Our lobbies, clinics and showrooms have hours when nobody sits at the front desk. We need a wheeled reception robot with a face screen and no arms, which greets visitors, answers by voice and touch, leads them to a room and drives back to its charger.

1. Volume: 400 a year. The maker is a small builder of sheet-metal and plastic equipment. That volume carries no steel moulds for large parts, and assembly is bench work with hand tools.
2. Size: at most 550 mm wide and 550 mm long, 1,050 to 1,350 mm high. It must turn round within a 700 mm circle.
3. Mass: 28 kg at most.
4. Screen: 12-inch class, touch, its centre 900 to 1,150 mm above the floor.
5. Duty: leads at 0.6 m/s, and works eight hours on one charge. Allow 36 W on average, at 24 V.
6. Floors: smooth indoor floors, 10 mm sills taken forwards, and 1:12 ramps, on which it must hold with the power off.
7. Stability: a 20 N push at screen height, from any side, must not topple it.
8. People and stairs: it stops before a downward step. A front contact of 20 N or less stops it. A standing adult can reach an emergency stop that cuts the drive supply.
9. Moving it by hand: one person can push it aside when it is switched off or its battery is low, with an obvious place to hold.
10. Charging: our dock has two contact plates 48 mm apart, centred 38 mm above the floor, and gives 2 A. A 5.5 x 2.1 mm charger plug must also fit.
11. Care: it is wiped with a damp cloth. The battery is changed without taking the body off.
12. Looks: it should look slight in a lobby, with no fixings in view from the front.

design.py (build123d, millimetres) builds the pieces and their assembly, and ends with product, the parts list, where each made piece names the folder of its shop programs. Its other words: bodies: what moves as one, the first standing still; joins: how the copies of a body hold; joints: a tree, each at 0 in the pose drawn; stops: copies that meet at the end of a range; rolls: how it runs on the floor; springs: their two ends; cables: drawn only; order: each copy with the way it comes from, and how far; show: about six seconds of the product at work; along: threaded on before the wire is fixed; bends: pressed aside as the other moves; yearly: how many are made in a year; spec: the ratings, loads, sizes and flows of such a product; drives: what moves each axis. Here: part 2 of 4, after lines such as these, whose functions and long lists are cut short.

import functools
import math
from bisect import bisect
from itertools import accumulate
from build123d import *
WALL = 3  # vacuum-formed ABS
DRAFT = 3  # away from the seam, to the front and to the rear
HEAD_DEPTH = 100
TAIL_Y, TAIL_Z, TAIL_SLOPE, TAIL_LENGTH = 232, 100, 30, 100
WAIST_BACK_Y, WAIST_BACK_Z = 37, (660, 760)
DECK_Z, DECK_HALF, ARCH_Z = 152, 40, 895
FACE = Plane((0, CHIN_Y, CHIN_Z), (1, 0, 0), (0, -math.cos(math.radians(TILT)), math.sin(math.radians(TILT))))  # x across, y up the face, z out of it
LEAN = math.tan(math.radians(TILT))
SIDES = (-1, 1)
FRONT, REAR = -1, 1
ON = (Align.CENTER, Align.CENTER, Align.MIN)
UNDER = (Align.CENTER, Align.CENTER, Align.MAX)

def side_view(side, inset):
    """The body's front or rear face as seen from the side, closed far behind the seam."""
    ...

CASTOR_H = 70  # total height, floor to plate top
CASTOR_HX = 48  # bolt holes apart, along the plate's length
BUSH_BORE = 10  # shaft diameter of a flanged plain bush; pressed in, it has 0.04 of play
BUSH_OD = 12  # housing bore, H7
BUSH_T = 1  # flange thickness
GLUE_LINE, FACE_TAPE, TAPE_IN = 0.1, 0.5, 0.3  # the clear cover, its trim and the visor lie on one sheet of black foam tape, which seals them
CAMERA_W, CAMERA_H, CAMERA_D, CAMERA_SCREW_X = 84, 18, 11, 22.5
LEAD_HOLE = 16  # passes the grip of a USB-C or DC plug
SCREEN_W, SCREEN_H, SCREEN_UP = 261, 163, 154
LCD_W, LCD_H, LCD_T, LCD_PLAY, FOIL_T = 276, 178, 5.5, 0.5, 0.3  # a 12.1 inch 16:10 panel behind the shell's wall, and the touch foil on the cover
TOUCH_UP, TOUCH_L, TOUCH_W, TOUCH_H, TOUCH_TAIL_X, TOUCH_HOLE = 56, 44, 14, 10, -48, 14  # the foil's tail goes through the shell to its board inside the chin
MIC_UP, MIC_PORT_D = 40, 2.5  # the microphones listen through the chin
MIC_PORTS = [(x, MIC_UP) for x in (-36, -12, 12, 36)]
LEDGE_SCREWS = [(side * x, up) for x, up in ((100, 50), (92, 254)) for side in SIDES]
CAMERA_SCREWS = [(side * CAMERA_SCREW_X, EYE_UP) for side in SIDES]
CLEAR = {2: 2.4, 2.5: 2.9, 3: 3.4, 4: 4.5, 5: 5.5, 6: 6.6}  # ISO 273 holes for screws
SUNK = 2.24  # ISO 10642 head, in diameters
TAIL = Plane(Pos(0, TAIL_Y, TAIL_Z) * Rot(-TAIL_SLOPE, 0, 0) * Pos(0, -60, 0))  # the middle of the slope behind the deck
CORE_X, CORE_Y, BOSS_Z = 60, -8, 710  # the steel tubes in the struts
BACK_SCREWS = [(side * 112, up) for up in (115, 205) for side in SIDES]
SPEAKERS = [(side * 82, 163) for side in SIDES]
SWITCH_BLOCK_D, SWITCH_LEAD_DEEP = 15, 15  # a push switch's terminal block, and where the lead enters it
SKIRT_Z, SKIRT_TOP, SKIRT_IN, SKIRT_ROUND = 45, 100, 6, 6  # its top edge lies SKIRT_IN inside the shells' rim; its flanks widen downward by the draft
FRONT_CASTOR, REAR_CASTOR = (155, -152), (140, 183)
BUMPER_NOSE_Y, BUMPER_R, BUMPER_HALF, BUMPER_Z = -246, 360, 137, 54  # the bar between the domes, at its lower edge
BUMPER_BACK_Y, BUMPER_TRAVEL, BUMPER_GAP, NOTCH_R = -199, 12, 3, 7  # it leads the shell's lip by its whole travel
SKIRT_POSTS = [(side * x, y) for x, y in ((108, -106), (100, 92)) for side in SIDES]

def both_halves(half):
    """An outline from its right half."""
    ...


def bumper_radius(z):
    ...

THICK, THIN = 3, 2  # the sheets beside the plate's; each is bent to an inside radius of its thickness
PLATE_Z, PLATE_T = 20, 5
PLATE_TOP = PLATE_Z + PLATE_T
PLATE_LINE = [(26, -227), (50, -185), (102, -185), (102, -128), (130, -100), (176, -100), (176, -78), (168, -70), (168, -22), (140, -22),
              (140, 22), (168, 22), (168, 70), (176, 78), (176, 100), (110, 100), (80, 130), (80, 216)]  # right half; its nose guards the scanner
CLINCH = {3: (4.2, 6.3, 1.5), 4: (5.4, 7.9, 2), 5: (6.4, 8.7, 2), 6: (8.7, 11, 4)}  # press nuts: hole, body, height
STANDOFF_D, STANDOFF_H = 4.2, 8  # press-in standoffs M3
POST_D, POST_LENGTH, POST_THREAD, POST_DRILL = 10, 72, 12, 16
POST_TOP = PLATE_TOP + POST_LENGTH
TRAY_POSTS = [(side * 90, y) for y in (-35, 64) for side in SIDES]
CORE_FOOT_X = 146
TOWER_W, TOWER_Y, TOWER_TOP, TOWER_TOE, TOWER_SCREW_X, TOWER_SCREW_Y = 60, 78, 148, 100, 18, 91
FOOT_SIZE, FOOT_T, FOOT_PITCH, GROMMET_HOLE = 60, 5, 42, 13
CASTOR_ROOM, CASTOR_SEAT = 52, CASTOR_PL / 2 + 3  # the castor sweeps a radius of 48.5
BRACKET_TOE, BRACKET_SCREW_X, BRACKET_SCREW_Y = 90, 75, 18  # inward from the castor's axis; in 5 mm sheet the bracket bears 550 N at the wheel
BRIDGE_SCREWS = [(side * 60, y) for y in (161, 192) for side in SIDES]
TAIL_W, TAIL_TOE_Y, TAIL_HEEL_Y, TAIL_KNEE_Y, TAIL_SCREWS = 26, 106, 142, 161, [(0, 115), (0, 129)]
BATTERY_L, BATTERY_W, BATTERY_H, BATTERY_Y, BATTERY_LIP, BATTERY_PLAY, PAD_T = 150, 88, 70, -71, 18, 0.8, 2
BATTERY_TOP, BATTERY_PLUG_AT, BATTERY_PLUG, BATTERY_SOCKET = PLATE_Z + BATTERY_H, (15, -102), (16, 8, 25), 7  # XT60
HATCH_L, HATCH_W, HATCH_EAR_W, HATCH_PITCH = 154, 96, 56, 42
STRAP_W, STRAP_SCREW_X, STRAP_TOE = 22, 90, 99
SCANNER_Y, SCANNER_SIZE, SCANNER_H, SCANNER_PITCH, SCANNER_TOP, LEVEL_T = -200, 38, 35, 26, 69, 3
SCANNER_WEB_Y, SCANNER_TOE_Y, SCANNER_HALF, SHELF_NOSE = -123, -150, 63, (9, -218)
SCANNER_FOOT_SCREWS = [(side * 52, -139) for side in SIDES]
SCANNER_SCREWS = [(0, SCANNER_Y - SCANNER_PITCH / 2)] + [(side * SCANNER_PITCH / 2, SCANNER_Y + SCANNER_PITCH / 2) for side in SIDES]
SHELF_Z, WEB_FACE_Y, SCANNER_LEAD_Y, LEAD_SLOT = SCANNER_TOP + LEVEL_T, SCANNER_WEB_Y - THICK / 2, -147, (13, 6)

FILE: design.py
# The bumper's carrier backs its whole lower edge, and holds its top on four posts. It floats on two runners, so that either end gives by itself.
# One spring holds it against two shoulder screws with 10 N; after BUMPER_TRIP its vanes break two light beams and keep them broken.
# Two rubber mounts take 1.9 J in the last MOUNT_GIVE, and then its shoulders meet the castor brackets.
SHOULDER_D, SHOULDER_L, SHOULDER_HOLE, SHOULDER_SLOT, CARRIER_PLAY = 8, 30, 6.4, 8.6, 0.3
FOOT_TOP, CARRIER_T = PLATE_TOP + PLATE_T, 5
RUNNER_X, RUNNER_Y, RUNNER_L, RUNNER_W, RUNNER_H = FRONT_CASTOR[0] - BRACKET_SCREW_X, FRONT_CASTOR[1], 60, 20, SHOULDER_L - CARRIER_PLAY - CARRIER_T
RUNNER_BORE, RUNNER_POCKET_D, RUNNER_POCKET = 8.1, 10, 3.5  # the heads of the bracket's screws keep a runner from turning
CARRIER_Z = FOOT_TOP + RUNNER_H
CARRIER_MIDDLE, CARRIER_TOP = CARRIER_Z + CARRIER_T / 2, CARRIER_Z + CARRIER_T
CARRIER_LEG_W, CARRIER_LEG_Y, CARRIER_PAD_X, CARRIER_ROOM = 24, -130, 40, 6
BUMPER_POSTS, SHORT_POST = [(k * 86, -205) for k in (-1.5, -0.5, 0.5, 1.5)], SKIRT_TOP - WALL - CARRIER_TOP
BUMPER_SPRING_D, BUMPER_SPRING_WIRE, BUMPER_SPRING_COILS, BUMPER_SPRING_FREE, BUMPER_SPRING_L = 10, 0.9, 10, 42, 31
CARRIER_HEEL_Y, TONGUE_W, TONGUE_L = WEB_FACE_Y - BUMPER_SPRING_L, 6, 10
MOUNT_X, MOUNT_D, MOUNT_L, MOUNT_THREAD, MOUNT_GIVE = 52, 20, 20, 6, 5
VANE_X, VANE_W, BEAM_Y, BUMPER_TRIP = 26, 5, -138, 2
BEAM_SCREWS, BEAM_FLANGE = [(side * 13, 0) for side in SIDES], 3
SWITCH_SCREWS = [(side * VANE_X + x, BEAM_Y) for side in SIDES for x, _ in BEAM_SCREWS]
# A drop sensor stands at each corner and looks slantwise out and ahead (the rear ones astern), clear of its castor's sweep.
# The front spots on the floor lie 240 before the castors' wheels and on the tyres' outer edges, the rear ones 105 behind the wheels.
DROP_L, DROP_H, DROP_T, DROP_PITCH, DROP_Z, DROP_DIP = 20, 8, 6, 12, 19.5, 25
DROP_SCREWS = [(side * DROP_PITCH / 2, 0) for side in SIDES]
STAND_W, STAND_H, STAND_TOE, STAND_HOLES = 18, 35, 17, [(12, side * 4.5) for side in SIDES]
FRONT_STAND, REAR_STAND = (113.5, -209.5, CARRIER_TOP, 208), (47, 214, FOOT_TOP, -65)  # the right ones' brackets: x, y, z, turn
DROP_STANDS = [Location((side * x, y, z), (0, 0, 90 + side * (turn - 90))) for x, y, z, turn in (FRONT_STAND, REAR_STAND) for side in SIDES]
STAND_SCREWS = [stand * Pos(*p, THIN) for stand in DROP_STANDS for p in STAND_HOLES]
DROP_SEATS = [Pos(0, 0, DROP_Z) * Rot(-side * DROP_DIP, 0, 0) * Plane((0, 0, DROP_PITCH / 2), (0, 0, side), (1, 0, 0)).location for side in SIDES]  # each bracket has the holes for both
SETTING = 1.5  # each way, in the slots of the tail bracket's and the deck block's screws
EARTH_AT = (-80, 40)  # the coat is masked here
DRIVER_Y, DRIVER_L, DRIVER_W, DRIVER_H = 54, 120, 44, 29
DRIVER_SCREWS = [(a * 55, DRIVER_Y + b * 15) for a in SIDES for b in SIDES]
TRAY_HALF, TRAY_FROM, TRAY_TO, TRAY_TAB = 107, -42, 74, 56
BOARD_L, BOARD_W, BOARD_T, BOARD_AT, BOARD_HOLE, BOARD_EDGE = 156, 100, 1.6, (-26, 14), 3.2, 5
BOARD_HOLES = [(a * (BOARD_L / 2 - BOARD_EDGE), b * (BOARD_W / 2 - BOARD_EDGE)) for a in (-1, 0, 1) for b in SIDES]
BOARD_SCREWS = [(BOARD_AT[0] + x, BOARD_AT[1] + y) for x, y in BOARD_HOLES]
PLUGS = {  # their middles on the chassis board; the battery's and the driver's are XT60 that lie flat and open over the edge
    "front left drop": (-62, -45), "battery": (-44, -36), "scanner": (-28, -45), "left bumper": (-16, -45), "right bumper": (39, -45), "bumper sonars": (50, -45), "front right drop": (61, -45),
    "left light": (-73, -33), "head data": (-73, -23), "stop button": (-73, -10), "earth": (-73, 33), "right light": (73, -35), "head supply": (72, -22), "converter": (72, 20),
    "rear left drop": (-62, 45), "main switch": (-49, 44), "charge socket": (-36, 44), "charge pins": (-25, 44), "lip sonars": (-11, 45),
    "driver supply": (18, 36), "driver signals": (33, 45), "rear sonars": (44, 45), "dock receiver": (56, 45), "rear right drop": (73, 35), "left brake": (31, 30), "right brake": (41, 30)}
CONVERTER_AT, CONVERTER_PITCH = (80, 14), 66
CONVERTER_SCREWS = [(CONVERTER_AT[0], CONVERTER_AT[1] + side * CONVERTER_PITCH / 2) for side in SIDES]
DECK_BLOCK_Y, DECK_BLOCK_L, DECK_BLOCK_W, DECK_BLOCK_H, DECK_SCREW_X, INSERT_D, INSERT_HOLE = -52, 60, 25, 20, 18, 5, 9
DECK = Pos(0, DECK_BLOCK_Y, DECK_Z - WALL + DECK_BLOCK_Y * math.tan(math.radians(DRAFT))) * Rot(DRAFT, 0, 0)  # the deck's underside, at the block's rear edge
DECK_SCREWS = [DECK * Pos(side * DECK_SCREW_X, 0, -DECK_BLOCK_H / 2) * Rot(-90, 0, 0) for side in SIDES]
CONTACT_Y, CONTACT_L, CONTACT_W, CONTACT_H, CONTACT_X, CONTACT_SCREW_X, CONTACT_FLOOR = 220, 70, 20, 16, 24, 9, 3
CONTACT_Z = FOOT_TOP  # on a tongue of the castor bridge
PIN_HEAD_D, PIN_HEAD_L, PIN_STEM_D, PIN_STEM_L, PIN_THREAD, PIN_SPRING_L, PIN_TRAVEL, PIN_PLAY = 10, 21, 4, 25, 13, 10, 4, 0.2
PIN_POCKET_D, PIN_BORE_L = 8.3, CONTACT_W - CONTACT_FLOOR - PIN_SPRING_L + PIN_TRAVEL

# ---------------------------------------------------------------- Drives, all of it
WHEEL_D, TYRE_W, RIM_D, TRACK = 125, 30, 105, 376
AXLE_Z = WHEEL_D / 2
HUB_BOSS_D, HUB_BOSS_H, HUB_L, HUB_DISH_D = 24, 1.5, 19.5, 97  # the web is closed and smooth, so it takes no finger along
HUB_X = TRACK / 2 - TYRE_W / 2 - HUB_BOSS_H
SHAFT_D, KEY_W, KEY_L, KEYWAY_TO = 12, 4, 16, 7.8  # DIN 6885
GEARBOX_D, GEARBOX_L, MOTOR_SIZE, MOTOR_L, BRAKE_L, ENCODER_L, PILOT_D, MOTOR_CIRCLE = 52, 48, 42, 68, 25, 19, 28, 40
# Each gearmotor rides on an arm that trails from a pivot ahead of it, so that forward thrust presses the tyre down by 0.6 of itself:
# at a sill the weight goes from the castors to the tyres, and at rest it stays on the castors, which keep the robot upright.
ARM_X, ARM_T, ARM_WALL, ARM_BOSS_R, ARM_POCKET_D, ARM_TAIL_Y, ARM_ROUND, ARM_BLEND = 143, 25, 5, 31, 53, 57, 3, 7
ARM_DROOP, ARM_BUMP = 9, 2  # degrees: the wheel drops 10 into a hollow, and props the robot as soon as it leans
ARM_MIDDLE, MOTOR_X = ARM_X + ARM_T / 2, ARM_X + ARM_T - ARM_WALL
BLOCK_W, BLOCK_L, BLOCK_H, BLOCK_NOSE = 30, 40, 25, 10
PIVOT_X, PIVOT_Y, PIVOT_Z, PIVOT_L, PIVOT_PLAY = ARM_X - BUSH_T - BLOCK_W / 2, -63, PLATE_TOP + BLOCK_H / 2, 40, 0.2
PIVOT_SUNK = PIVOT_L - BLOCK_W - 2 * BUSH_T - PIVOT_PLAY  # the pin's shoulder in the arm
BLOCK_HOLES, BLOCK_DOWELS = [(side * 9, 14) for side in SIDES], [(side * 10, 24) for side in SIDES]
BLOCK_SCREWS, DOWELS = ([(side * PIVOT_X + x, PIVOT_Y + y) for side in SIDES for x, y in spots] for spots in (BLOCK_HOLES, BLOCK_DOWELS))
# The dowels are tight in the block and free in the plate; the block is pushed forward against both while it is screwed down.
DOWEL_D, DOWEL_L, DOWEL_TIGHT, DOWEL_HOLE, DOWEL_CORE, DOWEL_DRILL = 4, 12, 3.98, 4.1, 3.8, 9
BUFFER_Y, BUFFER_D, BUFFER_BORE, BUFFER_T, BUFFER_HOLE = 45, 20, 9.7, 3, 15  # the arm's tail rides on a post, between two rubber rings
BUFFER_POSTS, BUFFER_TOP = [(side * ARM_MIDDLE, BUFFER_Y) for side in SIDES], PLATE_TOP + SHORT_POST
# A screw in the tower loads the spring once the tower is on, and sets the tyre's load: 50 N as drawn, and 1.5 N more for each turn.
SPRING_D, SPRING_WIRE, SPRING_COILS, SPRING_FREE = 20, 2.5, 10, 78
SPRING_Y, SPRING_Z, SPRING_TOP, SPRING_POCKET_D = -50, 55, 115, 21
SEAT_D, SEAT_T, SEAT_H, SEAT_SPIGOT_D, SEAT_BORE, SEAT_SOCKET, SPRING_SCREW_L = 21, 4, 12, 14.5, 6.2, 7, 50

# ---------------------------------------------------------------- Strut cores and head frame, all of it
CORE_D, CORE_WALL, CORE_BEND_R, CORE_SLANT, CORE_WAIST_Z, CORE_TOP_UP = 20, 1.5, 60, 14, 625, 66
FACE_SPACER_L = 20
HEAD_FRAME_OUT = -WALL - FACE_SPACER_L - THIN  # the frame's back, behind the face
EAR_W, EAR_FROM, EAR_TO, EAR_SCREW_X, EAR_SCREW_UP = 56, 26, 96, 19, 86
EAR_SCREWS = [(side * CORE_X + k * EAR_SCREW_X, EAR_SCREW_UP) for side in SIDES for k in SIDES]
BOSS_D, BOSS_THREAD, BOSS_DRILL = 10, 10, 14
BOSS_L = WAIST_BACK_Y - WALL - CORE_Y - CORE_D / 2
CLIP_Z, CLIP_T, CLIP_STEM, CLIP_FOOT, CLIP_BORE, CLIP_WALL, CLIP_MOUTH = 470, 5, 10, 18, 20.4, 4, 18.5  # a clip in each strut of the front shell snaps on the core
HEAD_FRAME_LINE = [(106, 24), (128, 110), (128, 205), (104, 262)]  # right half
VESA = [(a * 37.5, SCREEN_UP + b * 37.5) for a in SIDES for b in SIDES]  # VESA 75
COMPUTER_UP, COMPUTER_L, COMPUTER_W = 136, 100, 72
COMPUTER_SCREWS = [(a * (COMPUTER_L / 2 - 4), COMPUTER_UP + b * (COMPUTER_W / 2 - 4)) for a in SIDES for b in SIDES]
MIC_SCREWS, MIC_STANDOFF_H = [(side * 46, MIC_UP) for side in SIDES], 16
MIC_OUT = HEAD_FRAME_OUT + MIC_STANDOFF_H + BOARD_T  # from here a foam ring joins each microphone to its own port
SPEAKER_L, SPEAKER_W, SPEAKER_H, SPEAKER_EAR, SPEAKER_SPACER_L, SPEAKER_GAP = 100, 45, 21, 3, 50, 4  # closed boxes on the head frame
SPEAKER_HOLES = [(0, side * (SPEAKER_L / 2 - 4)) for side in SIDES]
SPEAKER_SCREWS = [(x, up + along) for x, up in SPEAKERS for _, along in SPEAKER_HOLES]
SPEAKER_OUT, SPEAKER_FACE = HEAD_FRAME_OUT - SPEAKER_SPACER_L, WALL + SPEAKER_GAP - HEAD_DEPTH
STOP_PLUG_UP, STOP_PLUG_L, STOP_PLUG_W = 180, 30, 10
USB_C, HDMI = ((8.25, 2.4, 6.65), (12, 6.4, 22)), ((14, 4.5, 9), (20, 10, 30))  # width, height and length of a plug's shell, and of its grip
DC_D, DC_L, DC_GRIP_D, DC_GRIP_L = 5.5, 9.5, 10, 28  # barrel plug 5.5 x 2.1
SCREEN_LEAD_UP, VIDEO_X, DC_X, PLUG_ROOM = 192, 14, 56, 3
CHIN_LEAD_UP, CHIN_WINDOW = 50, (30, 36)  # for the microphones' lead and the touch board's plug
COMPUTER_X, COMPUTER_TOP, COMPUTER_FOOT = COMPUTER_L / 2 - 10, COMPUTER_UP + COMPUTER_W / 2 - 8, COMPUTER_UP - COMPUTER_W / 2 + 8
COMPUTER_OUT, PORT_H = HEAD_FRAME_OUT + THIN - STANDOFF_H, 8
VIDEO_PORT = Pos(-VIDEO_X, COMPUTER_UP - COMPUTER_TOP, PORT_H) * Rot(-90, 0, 0)  # on the computer


def bent_section(plane, corners, thickness):
    """The section of bent sheet, from the corners of its middle line."""
    corners = [Vector(*c) for c in corners]
    ways = [(b - a).normalized() for a, b in zip(corners, corners[1:])]
    lefts = [Vector(-w.Y, w.X) for w in ways]
    mitres = [lefts[0], *((a + b) / (1 + a.dot(b)) for a, b in zip(lefts, lefts[1:])), lefts[-1]]
    left, right = ([c + m * (side * thickness / 2) for c, m in zip(corners, mitres)] for side in (1, -1))
    with BuildSketch(plane) as section:
        with BuildLine():
            Polyline(left + right[::-1], close=True)
        make_face()
        for k in range(1, len(corners) - 1):
            inside, outside = (left[k], right[k]) if ways[k - 1].cross(ways[k]).Z > 0 else (right[k], left[k])
            fillet(section.vertices().sort_by_distance(inside)[0], thickness)
            fillet(section.vertices().sort_by_distance(outside)[0], 2 * thickness)
    return section.sketch


def hat(half, top, toe, foot, thickness):
    """The middle line of a hat section, from its outer sizes."""
    right = [(half - thickness / 2, top - thickness / 2), (half - thickness / 2, foot + thickness / 2), (toe, foot + thickness / 2)]
    return [(-x, z) for x, z in right[::-1]] + right


def square_of(pitch, x=0, y=0):
    return [(x + a * pitch / 2, y + b * pitch / 2) for a in SIDES for b in SIDES]


TOWER_SCREWS = [(side * CORE_FOOT_X + a * TOWER_SCREW_X, b * TOWER_SCREW_Y) for side in SIDES for a in SIDES for b in SIDES]
BRACKET_SCREWS = [(side * (FRONT_CASTOR[0] - BRACKET_SCREW_X), FRONT_CASTOR[1] + k * BRACKET_SCREW_Y) for side in SIDES for k in SIDES]
STRAP_SCREWS = [(side * STRAP_SCREW_X, BATTERY_Y) for side in SIDES]
HATCH_SCREWS = [(x, y + k * HATCH_PITCH / 2) for x, y in STRAP_SCREWS for k in SIDES]
CONTACT_SCREWS = [(side * CONTACT_SCREW_X, CONTACT_Y) for side in SIDES]
RUNNERS = [(side * RUNNER_X, RUNNER_Y) for side in SIDES]
PLATE_TAPS = {3: DRIVER_SCREWS, 4: STRAP_SCREWS + HATCH_SCREWS + TAIL_SCREWS + [EARTH_AT], 5: TOWER_SCREWS + BRACKET_SCREWS + BRIDGE_SCREWS + BLOCK_SCREWS, 6: RUNNERS}


def make_chassis_plate():
    with BuildPart() as plate:
        with BuildSketch():
            Polygon(*both_halves(PLATE_LINE), align=None)
            fillet(vertices(), 4)
            for d, spots in (*PLATE_TAPS.items(), (DOWEL_HOLE, DOWELS), (CLEAR[4], SKIRT_POSTS + TRAY_POSTS + BUFFER_POSTS + SCANNER_FOOT_SCREWS)):
                with Locations(*spots):
                    Circle(d / 2, mode=Mode.SUBTRACT)
            with Locations((0, BATTERY_Y)):
                RectangleRounded(HATCH_L, HATCH_W, 3, mode=Mode.SUBTRACT)
            with Locations((0, SCANNER_Y)):  # the scanner goes in from below
                RectangleRounded(SCANNER_SIZE + 2, SCANNER_SIZE + 2, 4, mode=Mode.SUBTRACT)
            with Locations((0, 8)):
                with GridLocations(18, 0, 7, 1):  # air comes in under the motors
                    SlotOverall(36, 6, rotation=90, mode=Mode.SUBTRACT)
        extrude(amount=PLATE_T)
    return plate.part


def make_tower():
    """Stands over a drive's arm and gearbox and carries a strut core; the wheel spring's screw takes the outer one of two holes."""
    section = bent_section(Plane.YZ, hat(TOWER_Y, TOWER_TOP, TOWER_TOE, PLATE_TOP, THICK), THICK)
    with BuildPart() as tower:
        extrude(section, amount=TOWER_W / 2, both=True)
        fillet(tower.edges().filter_by(Axis.Z).filter_by(lambda e: abs(e.center().Y) > TOWER_TOE - 0.1), 4)
        for d, spots in ((CLEAR[5], [(a * TOWER_SCREW_X, b * TOWER_SCREW_Y) for a in SIDES for b in SIDES]), (CLINCH[6][0], square_of(FOOT_PITCH, 0, CORE_Y)),
                         (GROMMET_HOLE, [(0, CORE_Y)]), (CLINCH[6][0], [(side * (ARM_MIDDLE - CORE_FOOT_X), SPRING_Y) for side in SIDES])):
            with Locations(*spots):
                Cylinder(d / 2, TOWER_TOP + 1, align=ON, mode=Mode.SUBTRACT)
    return tower.part


def castor_arm(toe):
    """From a foot on the plate up and over a castor; x runs outward from the castor's axis."""
    top, web, foot = CASTOR_H + PLATE_T / 2, -CASTOR_ROOM - PLATE_T / 2, PLATE_TOP + PLATE_T / 2
    section = bent_section(Plane.XZ, [(-toe, foot), (web, foot), (web, top), (CASTOR_SEAT, top)], PLATE_T)
    with BuildPart() as arm:
        extrude(section, amount=CASTOR_SEAT, both=True)
        fillet(arm.edges().filter_by(Axis.Z).group_by(Axis.X)[-1], 9)
        with Locations(*[(*p, top) for p in square_of(CASTOR_HX)]):
            Cylinder(CLINCH[6][0] / 2, 2 * PLATE_T, mode=Mode.SUBTRACT)
    return arm.part


def make_castor_bracket():
    arm = castor_arm(BRACKET_TOE)
    with BuildPart() as bracket:
        add(arm)
        fillet(bracket.edges().filter_by(Axis.Z).group_by(Axis.X)[0], 9)
        with Locations(*[(-BRACKET_SCREW_X, side * BRACKET_SCREW_Y) for side in SIDES]):
            Hole(CLEAR[5] / 2)
        with Locations((-BRACKET_SCREW_X, 0)):
            Hole(SHOULDER_HOLE / 2)
    return bracket.part


def make_castor_bridge():
    """Carries both rear castors and drop sensors, and the contact block on a tongue."""
    x, y = REAR_CASTOR
    arm = castor_arm(x)
    with BuildPart() as bridge:
        with Locations(Pos(x, y), Pos(-x, y) * Rot(0, 0, 180)):
            add(arm)
        with BuildSketch(Plane.XY.offset(PLATE_TOP)):
            with Locations((0, CONTACT_Y + CONTACT_W / 2)):
                RectangleRounded(CONTACT_L, 2 * CONTACT_W, 3, align=(Align.CENTER, Align.MAX))
        extrude(amount=PLATE_T)
        for d, spots in ((CLEAR[5], BRIDGE_SCREWS), (4, CONTACT_SCREWS), (3, STAND_SCREWS[4:])):
            with Locations(*spots):
                Hole(d / 2)
    return bridge.part


def make_tail_bracket():
    """Reaches up through the skirt and takes the rear shell's lowest screw."""
    foot = PLATE_TOP + THIN / 2
    tip = TAIL.from_local_coords((0, 10, -WALL - THIN / 2))
    knee = tip.Z + (tip.Y - TAIL_KNEE_Y) * math.tan(math.radians(TAIL_SLOPE))
    section = bent_section(Plane.YZ, [(TAIL_TOE_Y, foot), (TAIL_HEEL_Y, foot), (TAIL_KNEE_Y, knee), (tip.Y, tip.Z)], THIN)
    with BuildPart() as bracket:
        extrude(section, amount=TAIL_W / 2, both=True)
        with BuildSketch(Plane.XY.offset(PLATE_TOP)):
            with Locations(*TAIL_SCREWS):
                SlotOverall(CLEAR[4] + 2 * SETTING, CLEAR[4], rotation=90)
        extrude(amount=THIN, mode=Mode.SUBTRACT)
        with Locations(TAIL):
            Cylinder(CLINCH[4][0] / 2, 4 * WALL, mode=Mode.SUBTRACT)
    return bracket.part


def make_battery_tray():
    lip, foot = (BATTERY_W + THIN) / 2 + BATTERY_PLAY, PLATE_Z - THIN / 2
    section = bent_section(Plane.YZ, [(BATTERY_Y + side * lip, z) for side, z in ((-1, foot + BATTERY_LIP), (-1, foot), (1, foot), (1, foot + BATTERY_LIP))], THIN)
    with BuildPart() as tray:
        extrude(section, amount=BATTERY_L / 2, both=True)
        with BuildSketch(Plane.XY.offset(PLATE_Z - THIN)):  # ears under the plate
            with Locations((0, BATTERY_Y)):
                RectangleRounded(2 * STRAP_TOE, HATCH_EAR_W, 4)
            with Locations(*HATCH_SCREWS):
                Circle(CLEAR[4] / 2, mode=Mode.SUBTRACT)
        extrude(amount=THIN)
    return tray.part


def make_battery_strap():
    section = bent_section(Plane.XZ.offset(-BATTERY_Y), hat(BATTERY_L / 2 + BATTERY_PLAY + THIN, BATTERY_TOP + PAD_T + THIN, STRAP_TOE, PLATE_TOP, THIN), THIN)
    with BuildPart() as strap:
        extrude(section, amount=STRAP_W / 2, both=True)
        ends = strap.edges().filter_by(Axis.Z).group_by(Axis.X)
        fillet(ends[0] + ends[-1], 4)
        with Locations(*[(*p, PLATE_TOP) for p in STRAP_SCREWS]):
            Cylinder(CLEAR[4] / 2, 4 * THIN, mode=Mode.SUBTRACT)
    return strap.part

def make_scanner_bracket():
    """The laser scanner and the bumper's switches hang from its shelf; its web takes the bumper's spring and rubber mounts."""
    foot, top = PLATE_TOP + THICK / 2, SHELF_Z + THICK / 2
    section = bent_section(Plane.YZ, [(SCANNER_TOE_Y, foot), (SCANNER_WEB_Y, foot), (SCANNER_WEB_Y, top), (SCANNER_TOE_Y, top)], THICK)
    with BuildPart() as bracket:
        extrude(section, amount=SCANNER_HALF, both=True)
        with BuildSketch(Plane.XY.offset(SHELF_Z)) as nose:
            Polygon(*both_halves([SHELF_NOSE, (SCANNER_HALF, SCANNER_TOE_Y)]), align=None)
            fillet(nose.vertices().group_by(Axis.Y)[0], 4)
        extrude(amount=THICK)
        with BuildSketch(Plane.XY.offset(SHELF_Z)):
            for d, spots in ((CLEAR[2.5], SCANNER_SCREWS), (3, SWITCH_SCREWS), (GROMMET_HOLE, [(0, SCANNER_LEAD_Y)])):
                with Locations(*spots):
                    Circle(d / 2)
            with Locations(*[(side * VANE_X, BEAM_Y) for side in SIDES]):
                SlotOverall(*LEAD_SLOT)
        extrude(amount=THICK, mode=Mode.SUBTRACT)
        with BuildSketch(Plane.XZ.offset(-SCANNER_WEB_Y)):
            for d, spots in ((4, [(0, CARRIER_MIDDLE)]), (CLEAR[6], [(side * MOUNT_X, CARRIER_MIDDLE) for side in SIDES])):
                with Locations(*spots):
                    Circle(d / 2)
        extrude(amount=THICK, both=True, mode=Mode.SUBTRACT)
        for d, spots in ((CLINCH[4][0], SCANNER_FOOT_SCREWS), (8, SWITCH_SCREWS)):  # a driver reaches the switches through the foot
            with Locations(*[(*p, foot) for p in spots]):
                Cylinder(d / 2, 2 * THICK, mode=Mode.SUBTRACT)
    return bracket.part


def make_bumper_carrier():
    """A frame round the scanner: two legs lie on the runners, and its heel has a tongue for the spring and two vanes."""
    shoulder, pad = FRONT_CASTOR[1] - CASTOR_SEAT - BUMPER_TRAVEL, WEB_FACE_Y - MOUNT_L + MOUNT_GIVE - BUMPER_TRAVEL
    outer, inner = RUNNER_X + CARRIER_LEG_W / 2, RUNNER_X - CARRIER_LEG_W / 2
    with BuildPart() as carrier:
        with BuildSketch() as outline:
            Polygon(*both_halves([(BUMPER_HALF - 1, BUMPER_NOSE_Y), (BUMPER_HALF - 1, shoulder), (outer, shoulder), (outer, CARRIER_LEG_Y), (inner, CARRIER_LEG_Y),
                                  (inner, pad), (CARRIER_PAD_X + pad - CARRIER_HEEL_Y, pad), (CARRIER_PAD_X, CARRIER_HEEL_Y)]), align=None)
            with Locations((0, BUMPER_NOSE_Y + BUMPER_R)):
                Circle(bumper_radius(CARRIER_TOP) - WALL - GLUE_LINE, mode=Mode.INTERSECT)
            fillet(outline.vertices(), 3)
            with Locations((0, CARRIER_HEEL_Y)):
                RectangleRounded(TONGUE_W, 2 * TONGUE_L, 2)
            with Locations(*[(side * VANE_X, CARRIER_HEEL_Y) for side in SIDES]):
                RectangleRounded(VANE_W, 2 * (BEAM_Y - BUMPER_TRIP - CARRIER_HEEL_Y), 1)
            with Locations((0, SCANNER_Y - BUMPER_TRAVEL / 2)):
                RectangleRounded(SCANNER_SIZE + 2 * CARRIER_ROOM, SCANNER_SIZE + BUMPER_TRAVEL + CARRIER_ROOM, 4, mode=Mode.SUBTRACT)
            with Locations(*[(x, y - (BUMPER_TRAVEL + 1) / 2) for x, y in RUNNERS]):
                SlotOverall(SHOULDER_D + BUMPER_TRAVEL + 1, SHOULDER_SLOT, rotation=90, mode=Mode.SUBTRACT)
            for d, spots in ((CLEAR[4], BUMPER_POSTS), (3, [(place.position.X, place.position.Y) for place in STAND_SCREWS[:4]])):
                with Locations(*spots):
                    Circle(d / 2, mode=Mode.SUBTRACT)
        extrude(amount=CARRIER_T)
    return carrier.part


def make_bumper_runner():
    with BuildPart() as runner:
        Box(RUNNER_W, RUNNER_L, RUNNER_H, align=ON)
        Hole(RUNNER_BORE / 2)
        with Locations(*[(0, side * BRACKET_SCREW_Y) for side in SIDES]):
            Cylinder(RUNNER_POCKET_D / 2, RUNNER_POCKET, align=ON, mode=Mode.SUBTRACT)
    return runner.part


def make_drop_bracket():
    section = bent_section(Plane.XZ, [(STAND_TOE, THIN / 2), (THIN / 2, THIN / 2), (THIN / 2, STAND_H)], THIN)
    with BuildPart() as bracket:
        extrude(section, amount=STAND_W / 2, both=True)
        fillet(bracket.edges().filter_by(Axis.Z).group_by(Axis.X)[-1] + bracket.edges().filter_by(Axis.X).group_by(Axis.Z)[-1], 3)
        with Locations(*STAND_HOLES, *[seat * Pos(*p) for seat in DROP_SEATS for p in DROP_SCREWS]):
            Cylinder(CLEAR[3] / 2, 3 * THIN, mode=Mode.SUBTRACT)
    return bracket.part


def make_board_tray():
    """Carries the chassis board and the converter; its tab is screwed to the block under the deck."""
    level, tip = POST_TOP + THIN / 2, (DECK * Pos(0, THIN / 2, -2)).position
    knee = tip.Y + (tip.Z - level) * math.tan(math.radians(DRAFT))
    section = bent_section(Plane.YZ, [(tip.Y, tip.Z), (knee, level), (0, level)], THIN)
    with BuildPart() as tray:
        extrude(section, amount=TRAY_TAB / 2, both=True)
        with BuildSketch(Plane.XY.offset(POST_TOP)):
            with Locations((0, (TRAY_FROM + TRAY_TO) / 2)):
                RectangleRounded(2 * TRAY_HALF, TRAY_TO - TRAY_FROM, 5)
        extrude(amount=THIN)
        for d, spots in ((CLEAR[4], TRAY_POSTS), (STANDOFF_D, BOARD_SCREWS), (CLINCH[3][0], CONVERTER_SCREWS)):
            with Locations(*[(*p, level) for p in spots]):
                Cylinder(d / 2, 2 * THIN, mode=Mode.SUBTRACT)
        with BuildSketch(*[Plane(place) for place in DECK_SCREWS]):
            SlotOverall(CLEAR[4] + 2 * SETTING, CLEAR[4], rotation=90)
        extrude(amount=2 * THIN, both=True, mode=Mode.SUBTRACT)
    return tray.part


def make_head_frame():
    with BuildPart() as frame:
        with BuildSketch():
            Polygon(*both_halves(HEAD_FRAME_LINE), align=None)
            fillet(vertices(), 6)
            for d, spots in ((CLINCH[5][0], EAR_SCREWS), (CLEAR[3], LEDGE_SCREWS + SPEAKER_SCREWS), (CLEAR[4], BACK_SCREWS + VESA),
                             (STANDOFF_D, COMPUTER_SCREWS + MIC_SCREWS), (LEAD_HOLE, [(DC_X, SCREEN_LEAD_UP)])):
                with Locations(*spots):
                    Circle(d / 2, mode=Mode.SUBTRACT)
            with Locations((VIDEO_X, SCREEN_LEAD_UP)):
                RectangleRounded(HDMI[1][0] + 2 * PLUG_ROOM, HDMI[1][1] + 2 * PLUG_ROOM, PLUG_ROOM, mode=Mode.SUBTRACT)
            with Locations((0, CHIN_LEAD_UP)):
                RectangleRounded(*CHIN_WINDOW, 8, mode=Mode.SUBTRACT)
            with Locations(*SPEAKERS):  # lighter, and the display's heat gets through
                SlotOverall(62, 30, rotation=90, mode=Mode.SUBTRACT)
            with Locations((0, 232)):
                SlotOverall(120, 26, mode=Mode.SUBTRACT)
        extrude(amount=THIN)
    return frame.part


def make_chassis_board():
    with BuildPart() as board:
        with BuildSketch():
            Rectangle(BOARD_L, BOARD_W)
            with Locations(*BOARD_HOLES):
                Circle(BOARD_HOLE / 2, mode=Mode.SUBTRACT)
        extrude(amount=BOARD_T)
    return board.part


def tapped(d, thread, drill):
    """A blind tapped hole, from z = 0 down: the thread, and the core hole under it."""
    with BuildPart() as hole:
        Cylinder(d / 2, thread, align=UNDER)
        Cylinder((d - PITCH[d]) / 2, drill, align=UNDER)
    return hole.part


PITCH = {2: 0.4, 2.5: 0.45, 3: 0.5, 4: 0.7, 5: 0.8, 6: 1, 8: 1.25}
EDGE = 0.5  # chamfer on turned and milled edges


def tapped_post(length):
    hole = tapped(4, POST_THREAD, POST_DRILL)
    with BuildPart() as post:
        Cylinder(POST_D / 2, length, align=ON)
        chamfer(post.edges().filter_by(GeomType.CIRCLE), EDGE)
        with Locations(Pos(0, 0, length), Rot(180, 0, 0)):
            add(hole, mode=Mode.SUBTRACT)
    return post.part


def make_post():
    return tapped_post(POST_LENGTH)


def make_short_post():
    return tapped_post(SHORT_POST)


def make_deck_block():
    with BuildPart() as block:
        Box(DECK_BLOCK_L, DECK_BLOCK_W, DECK_BLOCK_H, align=(Align.CENTER, Align.MAX, Align.MAX))
        with Locations(*[DECK.inverse() * place for place in DECK_SCREWS]):
            Cylinder(INSERT_D / 2, INSERT_HOLE, align=UNDER, mode=Mode.SUBTRACT)
    return block.part


def make_contact_block():
    with BuildPart() as block:
        Box(CONTACT_L, CONTACT_W, CONTACT_H, align=ON)
        with Locations(*[(side * CONTACT_SCREW_X, 0) for side in SIDES]):
            Hole(CLEAR[4] / 2)
        with Locations(*[Pos(side * CONTACT_X, CONTACT_W / 2, CONTACT_H / 2) * Rot(-90, 0, 0) for side in SIDES]):
            Cylinder(PIN_HEAD_D / 2, PIN_BORE_L, align=UNDER, mode=Mode.SUBTRACT)
            Cylinder(PIN_POCKET_D / 2, CONTACT_W - CONTACT_FLOOR, align=UNDER, mode=Mode.SUBTRACT)
            Cylinder(CLEAR[4] / 2, CONTACT_W, align=UNDER, mode=Mode.SUBTRACT)
    return block.part


def make_charge_pin():
    with BuildPart() as pin:
        Cylinder((PIN_HEAD_D - PIN_PLAY) / 2, PIN_HEAD_L, align=ON)
        chamfer(pin.edges().group_by(Axis.Z)[-1], 3 * EDGE)
        Cylinder(PIN_STEM_D / 2, PIN_STEM_L, align=UNDER)
        chamfer(pin.edges().group_by(Axis.Z)[0], EDGE)
    return pin.part


def coil(outer, wire, length):
    with BuildPart() as spring:
        Cylinder(outer / 2, length, align=ON)
        Cylinder(outer / 2 - wire, length, align=ON, mode=Mode.SUBTRACT)
    return spring.part


PIN_SPRING_D, PIN_SPRING_WIRE, PIN_SPRING_COILS, PIN_SPRING_FREE = 8, 0.6, 4, 14


def make_pin_spring():
    return coil(PIN_SPRING_D, PIN_SPRING_WIRE, PIN_SPRING_L)


def make_wheel_spring():
    return coil(SPRING_D, SPRING_WIRE, SPRING_TOP - SPRING_Z)


def make_bumper_spring():
    return coil(BUMPER_SPRING_D, BUMPER_SPRING_WIRE, BUMPER_SPRING_L)


def on_axle(side, x):
    """A place on the wheel's axis: z points outward and x up."""
    return Plane((side * x, 0, AXLE_Z), (0, 0, 1), (side, 0, 0)).location


MOTOR_SCREWS = square_of(MOTOR_CIRCLE * math.sqrt(0.5))


def on_arm(y, z, turn):
    """The point of an arm that comes to y and z when the arm has swung up by turn."""
    return Vector(PIVOT_Y, PIVOT_Z) + Vector(y - PIVOT_Y, z - PIVOT_Z).rotate(Axis.Z, -turn)


def make_right_arm():
    """A wedge with a boss round the gearbox; at each end of its swing one flank of the wedge lies flat on a rubber ring."""
    nose, low, high = PIVOT_Y - BLOCK_NOSE, PLATE_TOP + BUFFER_T, BUFFER_TOP - BUFFER_T
    with BuildPart() as arm:
        with BuildSketch(Plane.YZ.offset(ARM_X)) as outline:
            Polygon(on_arm(nose, low, -ARM_DROOP), on_arm(ARM_TAIL_Y, low, -ARM_DROOP), on_arm(ARM_TAIL_Y, high, ARM_BUMP), on_arm(nose, high, ARM_BUMP), align=None)
            fillet(outline.vertices(), ARM_ROUND)
            with Locations((0, AXLE_Z)):
                Circle(ARM_BOSS_R)
            fillet(outline.vertices().filter_by(lambda v: abs(v.X) < ARM_BOSS_R - 0.01), ARM_BLEND)
        extrude(amount=ARM_T)
        with Locations(on_axle(1, MOTOR_X)):
            Cylinder(ARM_POCKET_D / 2, ARM_T, align=UNDER, mode=Mode.SUBTRACT)
            with Locations(*MOTOR_SCREWS):
                Cylinder(CLEAR[5] / 2, ARM_WALL, align=ON, mode=Mode.SUBTRACT)
        with Locations(on_axle(1, MOTOR_X) * Rot(180, 0, 0)):
            CounterSinkHole(PILOT_D / 2, PILOT_D / 2 + EDGE, counter_sink_angle=90)
        with Locations(Location((ARM_X, PIVOT_Y, PIVOT_Z), (0, -90, 0))):
            CounterSinkHole(BUSH_BORE / 2, BUSH_BORE / 2 + EDGE, PIVOT_SUNK, 90)
            Hole(8 / 2)
        with Locations((ARM_MIDDLE, SPRING_Y, SPRING_Z)):
            Cylinder(SPRING_POCKET_D / 2, ARM_T, align=ON, mode=Mode.SUBTRACT)
        with Locations((ARM_MIDDLE, BUFFER_Y)):
            Cylinder(BUFFER_HOLE / 2, AXLE_Z, align=ON, mode=Mode.SUBTRACT)
    return arm.part


def make_left_arm():
    return mirror(make_right_arm(), Plane.YZ)


def make_pivot_block():
    dowel = stepped((DOWEL_TIGHT, 0, DOWEL_L - PLATE_T), (DOWEL_CORE, 0, DOWEL_DRILL))
    with BuildPart() as block:
        with Locations((0, BLOCK_L / 2 - BLOCK_NOSE)):
            Box(BLOCK_W, BLOCK_L, BLOCK_H, align=ON)
        with Locations(*[Location((side * BLOCK_W / 2, 0, BLOCK_H / 2), (0, side * 90, 0)) for side in SIDES]):
            CounterSinkHole(BUSH_OD / 2, BUSH_OD / 2 + EDGE, counter_sink_angle=90)
        with Locations(*BLOCK_HOLES):
            Hole(CLEAR[5] / 2)
        with Locations(*BLOCK_DOWELS):
            add(dowel, mode=Mode.SUBTRACT)
    return block.part


def make_spring_seat():
    """Sits in the top of a wheel spring; the setting screw bears deep in its socket, so it can't tilt out."""
    with BuildPart() as seat:
        Cylinder(SEAT_D / 2, SEAT_T, align=ON)
        Cylinder(SEAT_SPIGOT_D / 2, SEAT_H, align=ON)
        chamfer(seat.edges().group_by(Axis.Z)[-1], 2 * EDGE)
        with Locations(Rot(180, 0, 0)):
            CounterSinkHole(SEAT_BORE / 2, SEAT_BORE / 2 + 3 * EDGE, SEAT_SOCKET, 90)
    return seat.part


def make_wheel_hub():
    rim, top = (RIM_D - GLUE_LINE) / 2, HUB_BOSS_H + TYRE_W
    with BuildPart() as hub:
        with BuildSketch(Plane.XZ) as section:
            Polygon((SHAFT_D / 2, 0), (HUB_BOSS_D / 2, 0), (HUB_BOSS_D / 2, HUB_BOSS_H), (rim, HUB_BOSS_H), (rim, top), (HUB_DISH_D / 2, top), (HUB_DISH_D / 2, HUB_L), (SHAFT_D / 2, HUB_L), align=None)
            chamfer(section.vertices().group_by(Axis.X)[-1] + [section.vertices().group_by(Axis.X)[0].sort_by(Axis.Y)[0]], EDGE)
        revolve(axis=Axis.Z)
        Box(KEYWAY_TO, KEY_W, HUB_L, align=(Align.MIN, Align.CENTER, Align.MIN), mode=Mode.SUBTRACT)
    return hub.part


TYRE_SHOULDER = 6


def make_tyre():
    with BuildPart() as tyre:
        Cylinder(WHEEL_D / 2, TYRE_W)
        fillet(tyre.edges().filter_by(GeomType.CIRCLE), TYRE_SHOULDER)
        Hole(RIM_D / 2)
    return tyre.part


def core_corners(side):
    """The corners of a core's middle line, from its foot to its top behind the head frame."""
    top = FACE.from_local_coords((CORE_X, CORE_TOP_UP, HEAD_FRAME_OUT - THICK - CORE_D / 2))
    knee = CORE_WAIST_Z - (CORE_FOOT_X - CORE_X) / math.tan(math.radians(CORE_SLANT))
    corners = [(CORE_FOOT_X, CORE_Y, TOWER_TOP + 1), (CORE_FOOT_X, CORE_Y, knee), (CORE_X, CORE_Y, CORE_WAIST_Z), (CORE_X, CORE_Y, top.Z - (top.Y - CORE_Y) / LEAN), top]
    return [Vector(side * x, y, z) for x, y, z in corners]


def core_way(side):
    """That line with its bends: the points where they begin and end, each with its direction."""
    corners = core_corners(side)
    ways = [(b - a).normalized() for a, b in zip(corners, corners[1:])]
    way = [(corners[0], ways[0])]
    for corner, before, after in zip(corners[1:], ways, ways[1:]):
        reach = CORE_BEND_R * math.tan(math.radians(before.get_angle(after)) / 2)
        way += [(corner - before * reach, before), (corner + after * reach, after)]
    return way + [(corners[-1], ways[-1])]


def make_right_core():
    way = core_way(1)
    with BuildPart() as core:
        with BuildLine() as path:
            for k, ((a, heading), (b, _)) in enumerate(zip(way, way[1:])):
                TangentArc(a, b, tangent=heading) if k % 2 else Line(a, b)
        with BuildSketch(Plane(way[0][0])):
            Circle(CORE_D / 2)
            Circle(CORE_D / 2 - CORE_WALL, mode=Mode.SUBTRACT)
        sweep(path=path.wire())
    return core.part


def make_left_core():
    return mirror(make_right_core(), Plane.YZ)


@functools.cache
def clip_reach():
    """From the core's middle square to the inside of the front shell's face."""
    middle = Vector(0, CORE_Y, CLIP_Z)
    return side_view(FRONT, WALL).face().outer_wire().closest_points(middle)[0] - middle


def clip_place(side):
    low, high = core_corners(side)[1:3]
    across = (high - low).cross(clip_reach()) * side
    return Plane(low + (high - low) * ((CLIP_Z - low.Z) / (high.Z - low.Z)), across, clip_reach().cross(across)).location


def make_strut_clip():
    stem, barb = clip_reach().length - GLUE_LINE / 2, math.sqrt(CLIP_BORE ** 2 - CLIP_MOUTH ** 2) / 2
    with BuildPart() as clip:
        with BuildSketch() as outline:
            Circle(CLIP_BORE / 2 + CLIP_WALL)
            Rectangle(CLIP_STEM, stem, align=(Align.CENTER, Align.MAX))
            fillet(outline.vertices().group_by(Axis.Y)[1], 3)
            with Locations((CLIP_STEM / 2, -stem)):  # the foot that is bonded
                Rectangle(CLIP_FOOT, CLIP_T, align=(Align.MAX, Align.MIN))
            Circle(CLIP_BORE / 2, mode=Mode.SUBTRACT)
            Polygon(*both_halves([(CLIP_MOUTH / 2, 0), (CLIP_MOUTH / 2, barb + 0.5), (CLIP_MOUTH / 2 + 6, barb + 12)]), align=None, mode=Mode.SUBTRACT)
        extrude(amount=CLIP_T / 2, both=True)
    return clip.part


def make_core_foot():
    with BuildPart() as foot:
        with BuildSketch():
            RectangleRounded(FOOT_SIZE, FOOT_SIZE, 5)
            Circle(CORE_D / 2 + 0.15, mode=Mode.SUBTRACT)
            with Locations(*square_of(FOOT_PITCH)):
                Circle(CLEAR[6] / 2, mode=Mode.SUBTRACT)
        extrude(amount=FOOT_T)
    return foot.part


def make_core_ear():
    with BuildPart() as ear:
        with BuildSketch():
            with Locations((0, (EAR_FROM + EAR_TO) / 2)):
                RectangleRounded(EAR_W, EAR_TO - EAR_FROM, 5)
            with Locations(*[(side * EAR_SCREW_X, EAR_SCREW_UP) for side in SIDES]):
                Circle(CLEAR[5] / 2, mode=Mode.SUBTRACT)
        extrude(amount=THICK)
    return ear.part


def make_core_boss():
    hole = tapped(4, BOSS_THREAD, BOSS_DRILL)
    with BuildPart() as boss:
        Cylinder(BOSS_D / 2, BOSS_L, align=UNDER)
        chamfer(boss.edges().group_by(Axis.Z)[-1], EDGE)
        add(hole, mode=Mode.SUBTRACT)
    return boss.part


# ---------------------------------------------------------------- Standard parts
BUTTON_HEAD = {3: (5.7, 1.65, 2), 4: (7.6, 2.2, 2.5), 5: (9.5, 2.75, 3), 6: (10.5, 3.3, 4)}  # ISO 7380: diameter, height, key
CAP_HEAD = {2.5: (4.5, 2), 4: (7, 3), 5: (8.5, 4), 6: (10, 5)}  # ISO 4762: diameter, key
SHOULDER = {8: (6, 11, 2.6, 13, 5.5, 4), 10: (8, 13, 2.8, 16, 7, 5)}  # ISO 7379: thread, its length and neck, the head's diameter and height, key
NUT = {3: (5.5, 2.4), 4: (7, 3.2), 6: (10, 5.2), 8: (13, 4), 20: (24, 3)}  # across flats, height


def screw(d, length, head, key, socket):
    """A screw from its head's half outline, which starts at the shank."""
    with BuildPart() as part:
        with BuildSketch(Plane.XZ):
            Polygon((0, -length), (0.4 * d, -length), (d / 2, 0.1 * d - length), *head, (0, head[-1][1]), align=None)
        revolve(axis=Axis.Z)
        with BuildSketch(Plane.XY.offset(head[-1][1])):
            RegularPolygon(key / 2, 6, major_radius=False)
        extrude(amount=-socket, mode=Mode.SUBTRACT)
    return part.part


@functools.cache
def button_screw(d, length):
    wide, high, key = BUTTON_HEAD[d]
    return screw(d, length, [(d / 2, 0), (wide / 2, 0), (wide / 2, 0.15 * high), (0.44 * wide, 0.5 * high), (0.34 * wide, 0.82 * high), (0.24 * wide, high)], key, 0.6 * high)


@functools.cache
def cap_screw(d, length):
    wide, key = CAP_HEAD[d]
    return screw(d, length, [(d / 2, 0), (wide / 2, 0), (wide / 2, 0.9 * d), (0.45 * wide, d)], key, 0.55 * d)


def make_ledge_screw():
    return screw(3, 10, [(1.5, 1.5 - 1.5 * SUNK), (1.5 * SUNK, 0)], 2, 1.2)


def shoulder_screw(d, length):
    """The end of its h8 shoulder lies on z = 0."""
    m, thread, neck, wide, high, key = SHOULDER[d]
    shank = d / 2 - 0.01
    return screw(m, thread, [(m / 2, -neck), (0.39 * m, -neck), (0.39 * m, 0), (shank, 0), (shank, length), (wide / 2, length), (wide / 2, length + high)], key, 0.6 * high)


def make_bumper_screw():
    return screw(4, 10, [(2, 0), (4.7, 0), (4.7, 0.6), (3.7, 0.8), (2.8, 1.7), (1.8, 2.2)], 2.5, 1.3)


def make_spring_screw():
    with BuildPart() as bolt:
        Cylinder(6 / 2, SPRING_SCREW_L, align=UNDER)
        chamfer(bolt.edges().group_by(Axis.Z)[0], 0.6)
        with BuildSketch():
            RegularPolygon(NUT[6][0] / 2, 6, major_radius=False)
        extrude(amount=4)
    return bolt.part


def make_pod_screw():
    return screw(2.9, 13, [(1.45, 0), (2.75, 0), (2.75, 1.4), (1.8, 2.4)], 2, 1.4)


def ring(outer, bore, height):
    with BuildPart() as part:
        Cylinder(outer / 2, height, align=ON)
        Hole(bore / 2)
    return part.part


def hexagon(flats, bore, height):
    with BuildPart() as part:
        with BuildSketch():
            RegularPolygon(flats / 2, 6, major_radius=False)
            Circle(bore / 2, mode=Mode.SUBTRACT)
        extrude(amount=height)
    return part.part


@functools.cache
def nut(d):
    return hexagon(NUT[d][0], d, NUT[d][1])


def stepped(*steps, bore=0):
    """A round part from its steps: diameter, from z, to z."""
    with BuildPart() as part:
        for d, low, high in steps:
            with Locations((0, 0, low)):
                Cylinder(d / 2, high - low, align=ON)
        if bore:
            Hole(bore / 2)
    return part.part


@functools.cache
def press_nut(d):
    hole, body, high = CLINCH[d]
    return stepped((hole, -0.9, 0), (body, 0, high), bore=d)


def make_block_dowel():
    with BuildPart() as dowel:
        Cylinder(DOWEL_D / 2, DOWEL_L, align=ON)
        chamfer(dowel.edges().filter_by(GeomType.CIRCLE), 0.4)
    return dowel.part


def make_bumper_buffer():
    with BuildPart() as mount:  # the rubber and its two bonded plates as one
        Cylinder(MOUNT_D / 2, MOUNT_L, align=ON)
        with Locations((0, 0, 0), (0, 0, MOUNT_L - MOUNT_THREAD)):
            Cylinder(6 / 2, MOUNT_THREAD, align=ON, mode=Mode.SUBTRACT)
    return mount.part


def make_wheel_key():
    with BuildPart() as key:
        with BuildSketch(Plane.YZ):
            SlotOverall(KEY_L, KEY_W, rotation=90)
        extrude(amount=KEY_W)
    return key.part


# ---------------------------------------------------------------- Bought units unless they lie at the skin
SHAFT_SHOULDER = HUB_X - MOTOR_X
SHAFT_END, KEY_SEAT, KEY_AT = SHAFT_SHOULDER + HUB_L - 0.5, SHAFT_D / 2 - 2.5, SHAFT_SHOULDER + HUB_L / 2


def make_gearmotor_case():
    with BuildPart() as case:
        Cylinder(GEARBOX_D / 2, GEARBOX_L, align=UNDER)
        chamfer(case.edges().filter_by(GeomType.CIRCLE), 1)
        Cylinder(PILOT_D / 2, 2, align=ON)
        with BuildSketch(Plane.XY.offset(-GEARBOX_L)) as stator:
            Rectangle(MOTOR_SIZE, MOTOR_SIZE)
            chamfer(stator.vertices(), 6)
        extrude(amount=-MOTOR_L)
        with Locations((0, 0, -GEARBOX_L - MOTOR_L)):
            Cylinder(MOTOR_SIZE / 2, BRAKE_L, align=UNDER)
            Cylinder(MOTOR_SIZE / 2 - 2, BRAKE_L + ENCODER_L, align=UNDER)
        with Locations((0, 0, 2)):  # the output's two bearings
            Cylinder(7.55, 24, align=UNDER, mode=Mode.SUBTRACT)
        with Locations(*MOTOR_SCREWS):
            Cylinder(2.5, 10, align=UNDER, mode=Mode.SUBTRACT)
    return case.part


def make_gearmotor_shaft():
    key = make_wheel_key()
    with BuildPart() as shaft:
        add(stepped((15, -21.9, SHAFT_SHOULDER), (SHAFT_D - 0.02, SHAFT_SHOULDER, SHAFT_END)))
        chamfer(shaft.edges().group_by(Axis.Z)[-1], EDGE)
        with Locations((KEY_SEAT, 0, KEY_AT)):
            add(key, mode=Mode.SUBTRACT)
        with Locations((0, 0, SHAFT_END)):
            Cylinder(2.5, 13, align=UNDER, mode=Mode.SUBTRACT)
    return shaft.part


def cased(flange, body, holes, d):
    """A boxed unit on a flange that is screwed down: their lengths, widths and heights."""
    with BuildPart() as unit:
        for size in (flange, body):
            with BuildSketch():
                RectangleRounded(size[0], size[1], 2)
            extrude(amount=size[2])
        with Locations(*holes):
            Hole(d / 2)
    return unit.part


def finned(unit, top, length, width, deep):
    """The unit with cooling fins cut down from that height."""
    with BuildPart() as cooled:
        add(unit)
        with Locations((0, 0, top)):
            with GridLocations(6, 0, int(length // 6), 1):
                Box(4, width, deep, align=UNDER, mode=Mode.SUBTRACT)
    return cooled.part


def make_battery():
    plug = keyed_plug(*BATTERY_PLUG)
    with BuildPart() as pack:
        Box(BATTERY_L, BATTERY_W, BATTERY_H, align=ON)
        fillet(pack.edges(), 4)
        with Locations((BATTERY_PLUG_AT[0], BATTERY_PLUG_AT[1] - BATTERY_Y, BATTERY_H - BATTERY_SOCKET)):
            add(plug, mode=Mode.SUBTRACT)
    return pack.part


def make_battery_pad():
    with BuildPart() as pad:
        Box(BATTERY_L - 20, STRAP_W - 2, PAD_T, align=ON)
    return pad.part


def make_motor_driver():
    holes = [(x, y - DRIVER_Y) for x, y in DRIVER_SCREWS]
    return finned(cased((DRIVER_L, DRIVER_W, THIN), (DRIVER_L - 20, DRIVER_W, DRIVER_H), holes, CLEAR[3]), DRIVER_H, 48, DRIVER_W, 8)

def make_converter():
    holes = [(0, side * CONVERTER_PITCH / 2) for side in SIDES]
    return finned(cased((20, CONVERTER_PITCH + 10, THIN), (42, CONVERTER_PITCH - 10, 22), holes, CLEAR[3]), 22, 36, CONVERTER_PITCH, 6)


def make_drop_sensor():
    """It lies under z = 0 and looks toward -y."""
    with BuildPart() as sensor:
        with BuildSketch():
            SlotOverall(DROP_L, DROP_H)
            with Locations(*DROP_SCREWS):
                Circle(3 / 2, mode=Mode.SUBTRACT)
        extrude(amount=-DROP_T)
        with Locations((0, -DROP_H / 2, -DROP_T / 2)):
            Box(6, 1, 3, mode=Mode.SUBTRACT)
    return sensor.part


def make_bumper_switch():
    """A light beam crosses its slot along x."""
    with BuildPart() as switch:
        Box(32, 7, BEAM_FLANGE, align=ON)
        Box(19, 7, 18, align=ON)
        with Locations((0, 0, BEAM_FLANGE)):
            Box(10, 7, 18, align=ON, mode=Mode.SUBTRACT)
        with Locations(*BEAM_SCREWS):
            Hole(BOARD_HOLE / 2)
    return switch.part


def keyed_plug(length, width, height):
    with BuildPart() as plug:
        Box(length, width, height, align=ON)
        chamfer(plug.edges().filter_by(Axis.Z).group_by(Axis.X)[-1], 2)
    return plug.part


def make_laser_scanner():
    """Hangs with its base at z = 0."""
    with BuildPart() as scanner:
        with BuildSketch():
            RectangleRounded(SCANNER_SIZE, SCANNER_SIZE, 4)
        extrude(amount=-20)
        Cylinder(SCANNER_SIZE / 2 - 1.5, SCANNER_H, align=UNDER)
        with Locations(*[(x, y - SCANNER_Y) for x, y in SCANNER_SCREWS]):
            Cylinder(1.25, 6, align=UNDER, mode=Mode.SUBTRACT)
    return scanner.part


def moulded_plug(shell, grip):
    """The front of its grip lies on z = 0, and its shell points up."""
    with BuildPart() as plug:  # shell, contacts and grip as one
        for (width, height, length), reach in ((shell, 1), (grip, -0.7)):
            with BuildSketch():
                RectangleRounded(width, height, 0.4 * height)
            extrude(amount=reach * length)
        Cylinder(0.45 * grip[1], grip[2], align=UNDER)  # strain relief
    return plug.part


def make_touch_board():
    """It is stuck on at z = 0, and its socket opens downward."""
    plug = moulded_plug(*USB_C)
    with BuildPart() as board:
        Box(TOUCH_L, TOUCH_W, 3, align=UNDER)
        Box(10, 4, TOUCH_H, align=UNDER)
        with Locations((0, 0, -TOUCH_H)):
            add(plug, mode=Mode.SUBTRACT)
    return board.part


def make_cable_tie():
    with BuildPart() as tie:  # both are drawn as closed round the thicker harness
        add(ring(11.7, 9.5, 2.5))
        with Locations((7, 0)):
            Box(4, 4.5, 4, align=ON)
    return tie.part


def push_in_sensor(d, deep, bezel):
    """Its ribbed rubber sleeve is 0.5 larger than the hole, and drawn as squeezed; its bezel sets its depth and aim."""
    with BuildPart() as sensor:
        add(stepped((d, -deep, 0), (bezel, 0, 1.2)))
        chamfer(sensor.edges().group_by(Axis.Z)[0] + sensor.edges().group_by(Axis.Z)[-1], EDGE)
        with Locations((0, 0, 1.2)):
            Cone(d / 2 - 3, d / 2 - 1, 2, align=UNDER, mode=Mode.SUBTRACT)
    return sensor.part


def make_loudspeaker():
    """Its ears lie on z = 0."""
    face = SPEAKER_OUT - SPEAKER_FACE
    with BuildPart() as speaker:
        with BuildSketch(Plane.XY.offset(face)):
            RectangleRounded(SPEAKER_W, SPEAKER_L - 16, 4)
        extrude(amount=-SPEAKER_H)
        with BuildSketch():
            RectangleRounded(14, SPEAKER_L, 4)
        extrude(amount=SPEAKER_EAR)
        with Locations(*SPEAKER_HOLES):
            Hole(CLEAR[3] / 2)
        with Locations((0, 0, face)):
            Cone(7, 18, 4, align=UNDER, mode=Mode.SUBTRACT)
    return speaker.part


def make_display():
    """The panel, and behind it the case of its driver board; z = 0 is the shell's face."""
    back, front, plug = HEAD_FRAME_OUT + THIN, -WALL - LCD_PLAY, moulded_plug(*HDMI)
    with BuildPart() as display:
        for width, height, corner, low, high in ((LCD_W, LCD_H, 1, front - LCD_T, front), (150, 104, 5, back, front - LCD_T)):
            with BuildSketch(Plane.XY.offset(low)):
                with Locations((0, SCREEN_UP)):
                    RectangleRounded(width, height, corner)
            extrude(amount=high - low)
        with Locations(*[(*p, back) for p in VESA]):
            Cylinder(2, 8, align=ON, mode=Mode.SUBTRACT)
        with Locations((VIDEO_X, SCREEN_LEAD_UP, back)):
            add(plug, mode=Mode.SUBTRACT)
        with Locations((DC_X, SCREEN_LEAD_UP, back)):
            Cylinder(DC_D / 2, DC_L, align=ON, mode=Mode.SUBTRACT)
    return display.part


def make_depth_camera():
    plug = moulded_plug(*USB_C)
    with BuildPart() as camera:
        with BuildSketch():
            RectangleRounded(CAMERA_W, CAMERA_H, 3)
        extrude(amount=CAMERA_D)
        for x, d in ((-15, 7), (1, 7), (27, 9)):  # infrared camera, colour camera, projector
            with Locations((x, 0, CAMERA_D)):
                Cylinder(d / 2 + 1, 1.5, align=ON)
                Cylinder(d / 2 - 0.5, 3, mode=Mode.SUBTRACT)
        with Locations(*[(x, 0) for x, _ in CAMERA_SCREWS]):
            Cylinder(1.5, 6, align=ON, mode=Mode.SUBTRACT)
        add(plug, mode=Mode.SUBTRACT)
    return camera.part


def make_computer():
    holes = [(x, up - COMPUTER_UP) for x, up in COMPUTER_SCREWS]
    board = finned(cased((COMPUTER_L, COMPUTER_W, BOARD_T), (2 * COMPUTER_X, COMPUTER_TOP - COMPUTER_FOOT, 30), holes, BOARD_HOLE), 30, COMPUTER_L - 22, COMPUTER_W, 16)
    plug = moulded_plug(*HDMI)
    with BuildPart() as computer:
        add(board)
        with Locations(VIDEO_PORT):
            add(plug, mode=Mode.SUBTRACT)
    return computer.part


def make_microphone_array():
    with BuildPart() as array:
        Box(100, 14, BOARD_T, align=UNDER)
        Box(12, 10, BOARD_T + 3, align=UNDER)
        with Locations(*[(x, 0) for x, _ in MIC_PORTS]):
            Cylinder(2, 1.5, align=ON)
        with Locations(*[(x, 0) for x, _ in MIC_SCREWS]):
            Hole(BOARD_HOLE / 2)
    return array.part


def make_main_switch():
    with BuildPart() as switch:
        add(stepped((24, 0, 2), (16, 2, 4), (20, -10, 0), (SWITCH_BLOCK_D, -18, -10)))
        fillet(switch.edges().group_by(Axis.Z)[-1], 1)
    return switch.part


def make_release_button():
    """The momentary one of the main switch's series."""
    return make_main_switch()


def make_charge_socket():
    with BuildPart() as socket:
        add(stepped((10, 0, 2), (8, -8, 0), (6.5, -13, -8)))
        with Locations((0, 0, 2)):
            Cylinder(2.8, 9, align=UNDER, mode=Mode.SUBTRACT)
            Cylinder(1, 9, align=UNDER)
    return socket.part


# ---------------------------------------------------------------- Where the copies lie; of a pair, the one at -x comes first
FLIP = Rot(180, 0, 0)
HERE = [Location()]


def level(spots, z, turn=Location()):
    return [Pos(x, y, z) * turn for x, y in spots]


def in_head(spots, out, turn=Location()):
    return [FACE.location * place for place in level(spots, out, turn)]


def pair(x, y):
    return [(side * x, y) for side in SIDES]


def on_axles(x):
    return [on_axle(side, x) for side in SIDES]


def on_pivot(side, x, way):
    """A place on an arm's pivot; z points outward, or inward for way -1."""
    return Location((side * x, PIVOT_Y, PIVOT_Z), (0, 90 * side * way, 0))


CASTORS = pair(*FRONT_CASTOR) + pair(*REAR_CASTOR)
TRAILING = level(CASTORS, CASTOR_H, Rot(0, 0, -90))
OUTWARD = [Location((x, y, 0), (0, 0, 180 * (x < 0))) for x, y in CASTORS]
DROP_SENSORS = [stand * seat for stand, seat in zip(DROP_STANDS, 2 * DROP_SEATS)]
FOOT_BOLTS = [p for x, y in pair(CORE_FOOT_X, CORE_Y) for p in square_of(FOOT_PITCH, x, y)]
PIN_Y, PIN_Z = CONTACT_Y - CONTACT_W / 2 + CONTACT_FLOOR + PIN_SPRING_L, CONTACT_Z + CONTACT_H / 2
REARWARD, FORWARD = Rot(-90, 0, 0), Rot(90, 0, 0)
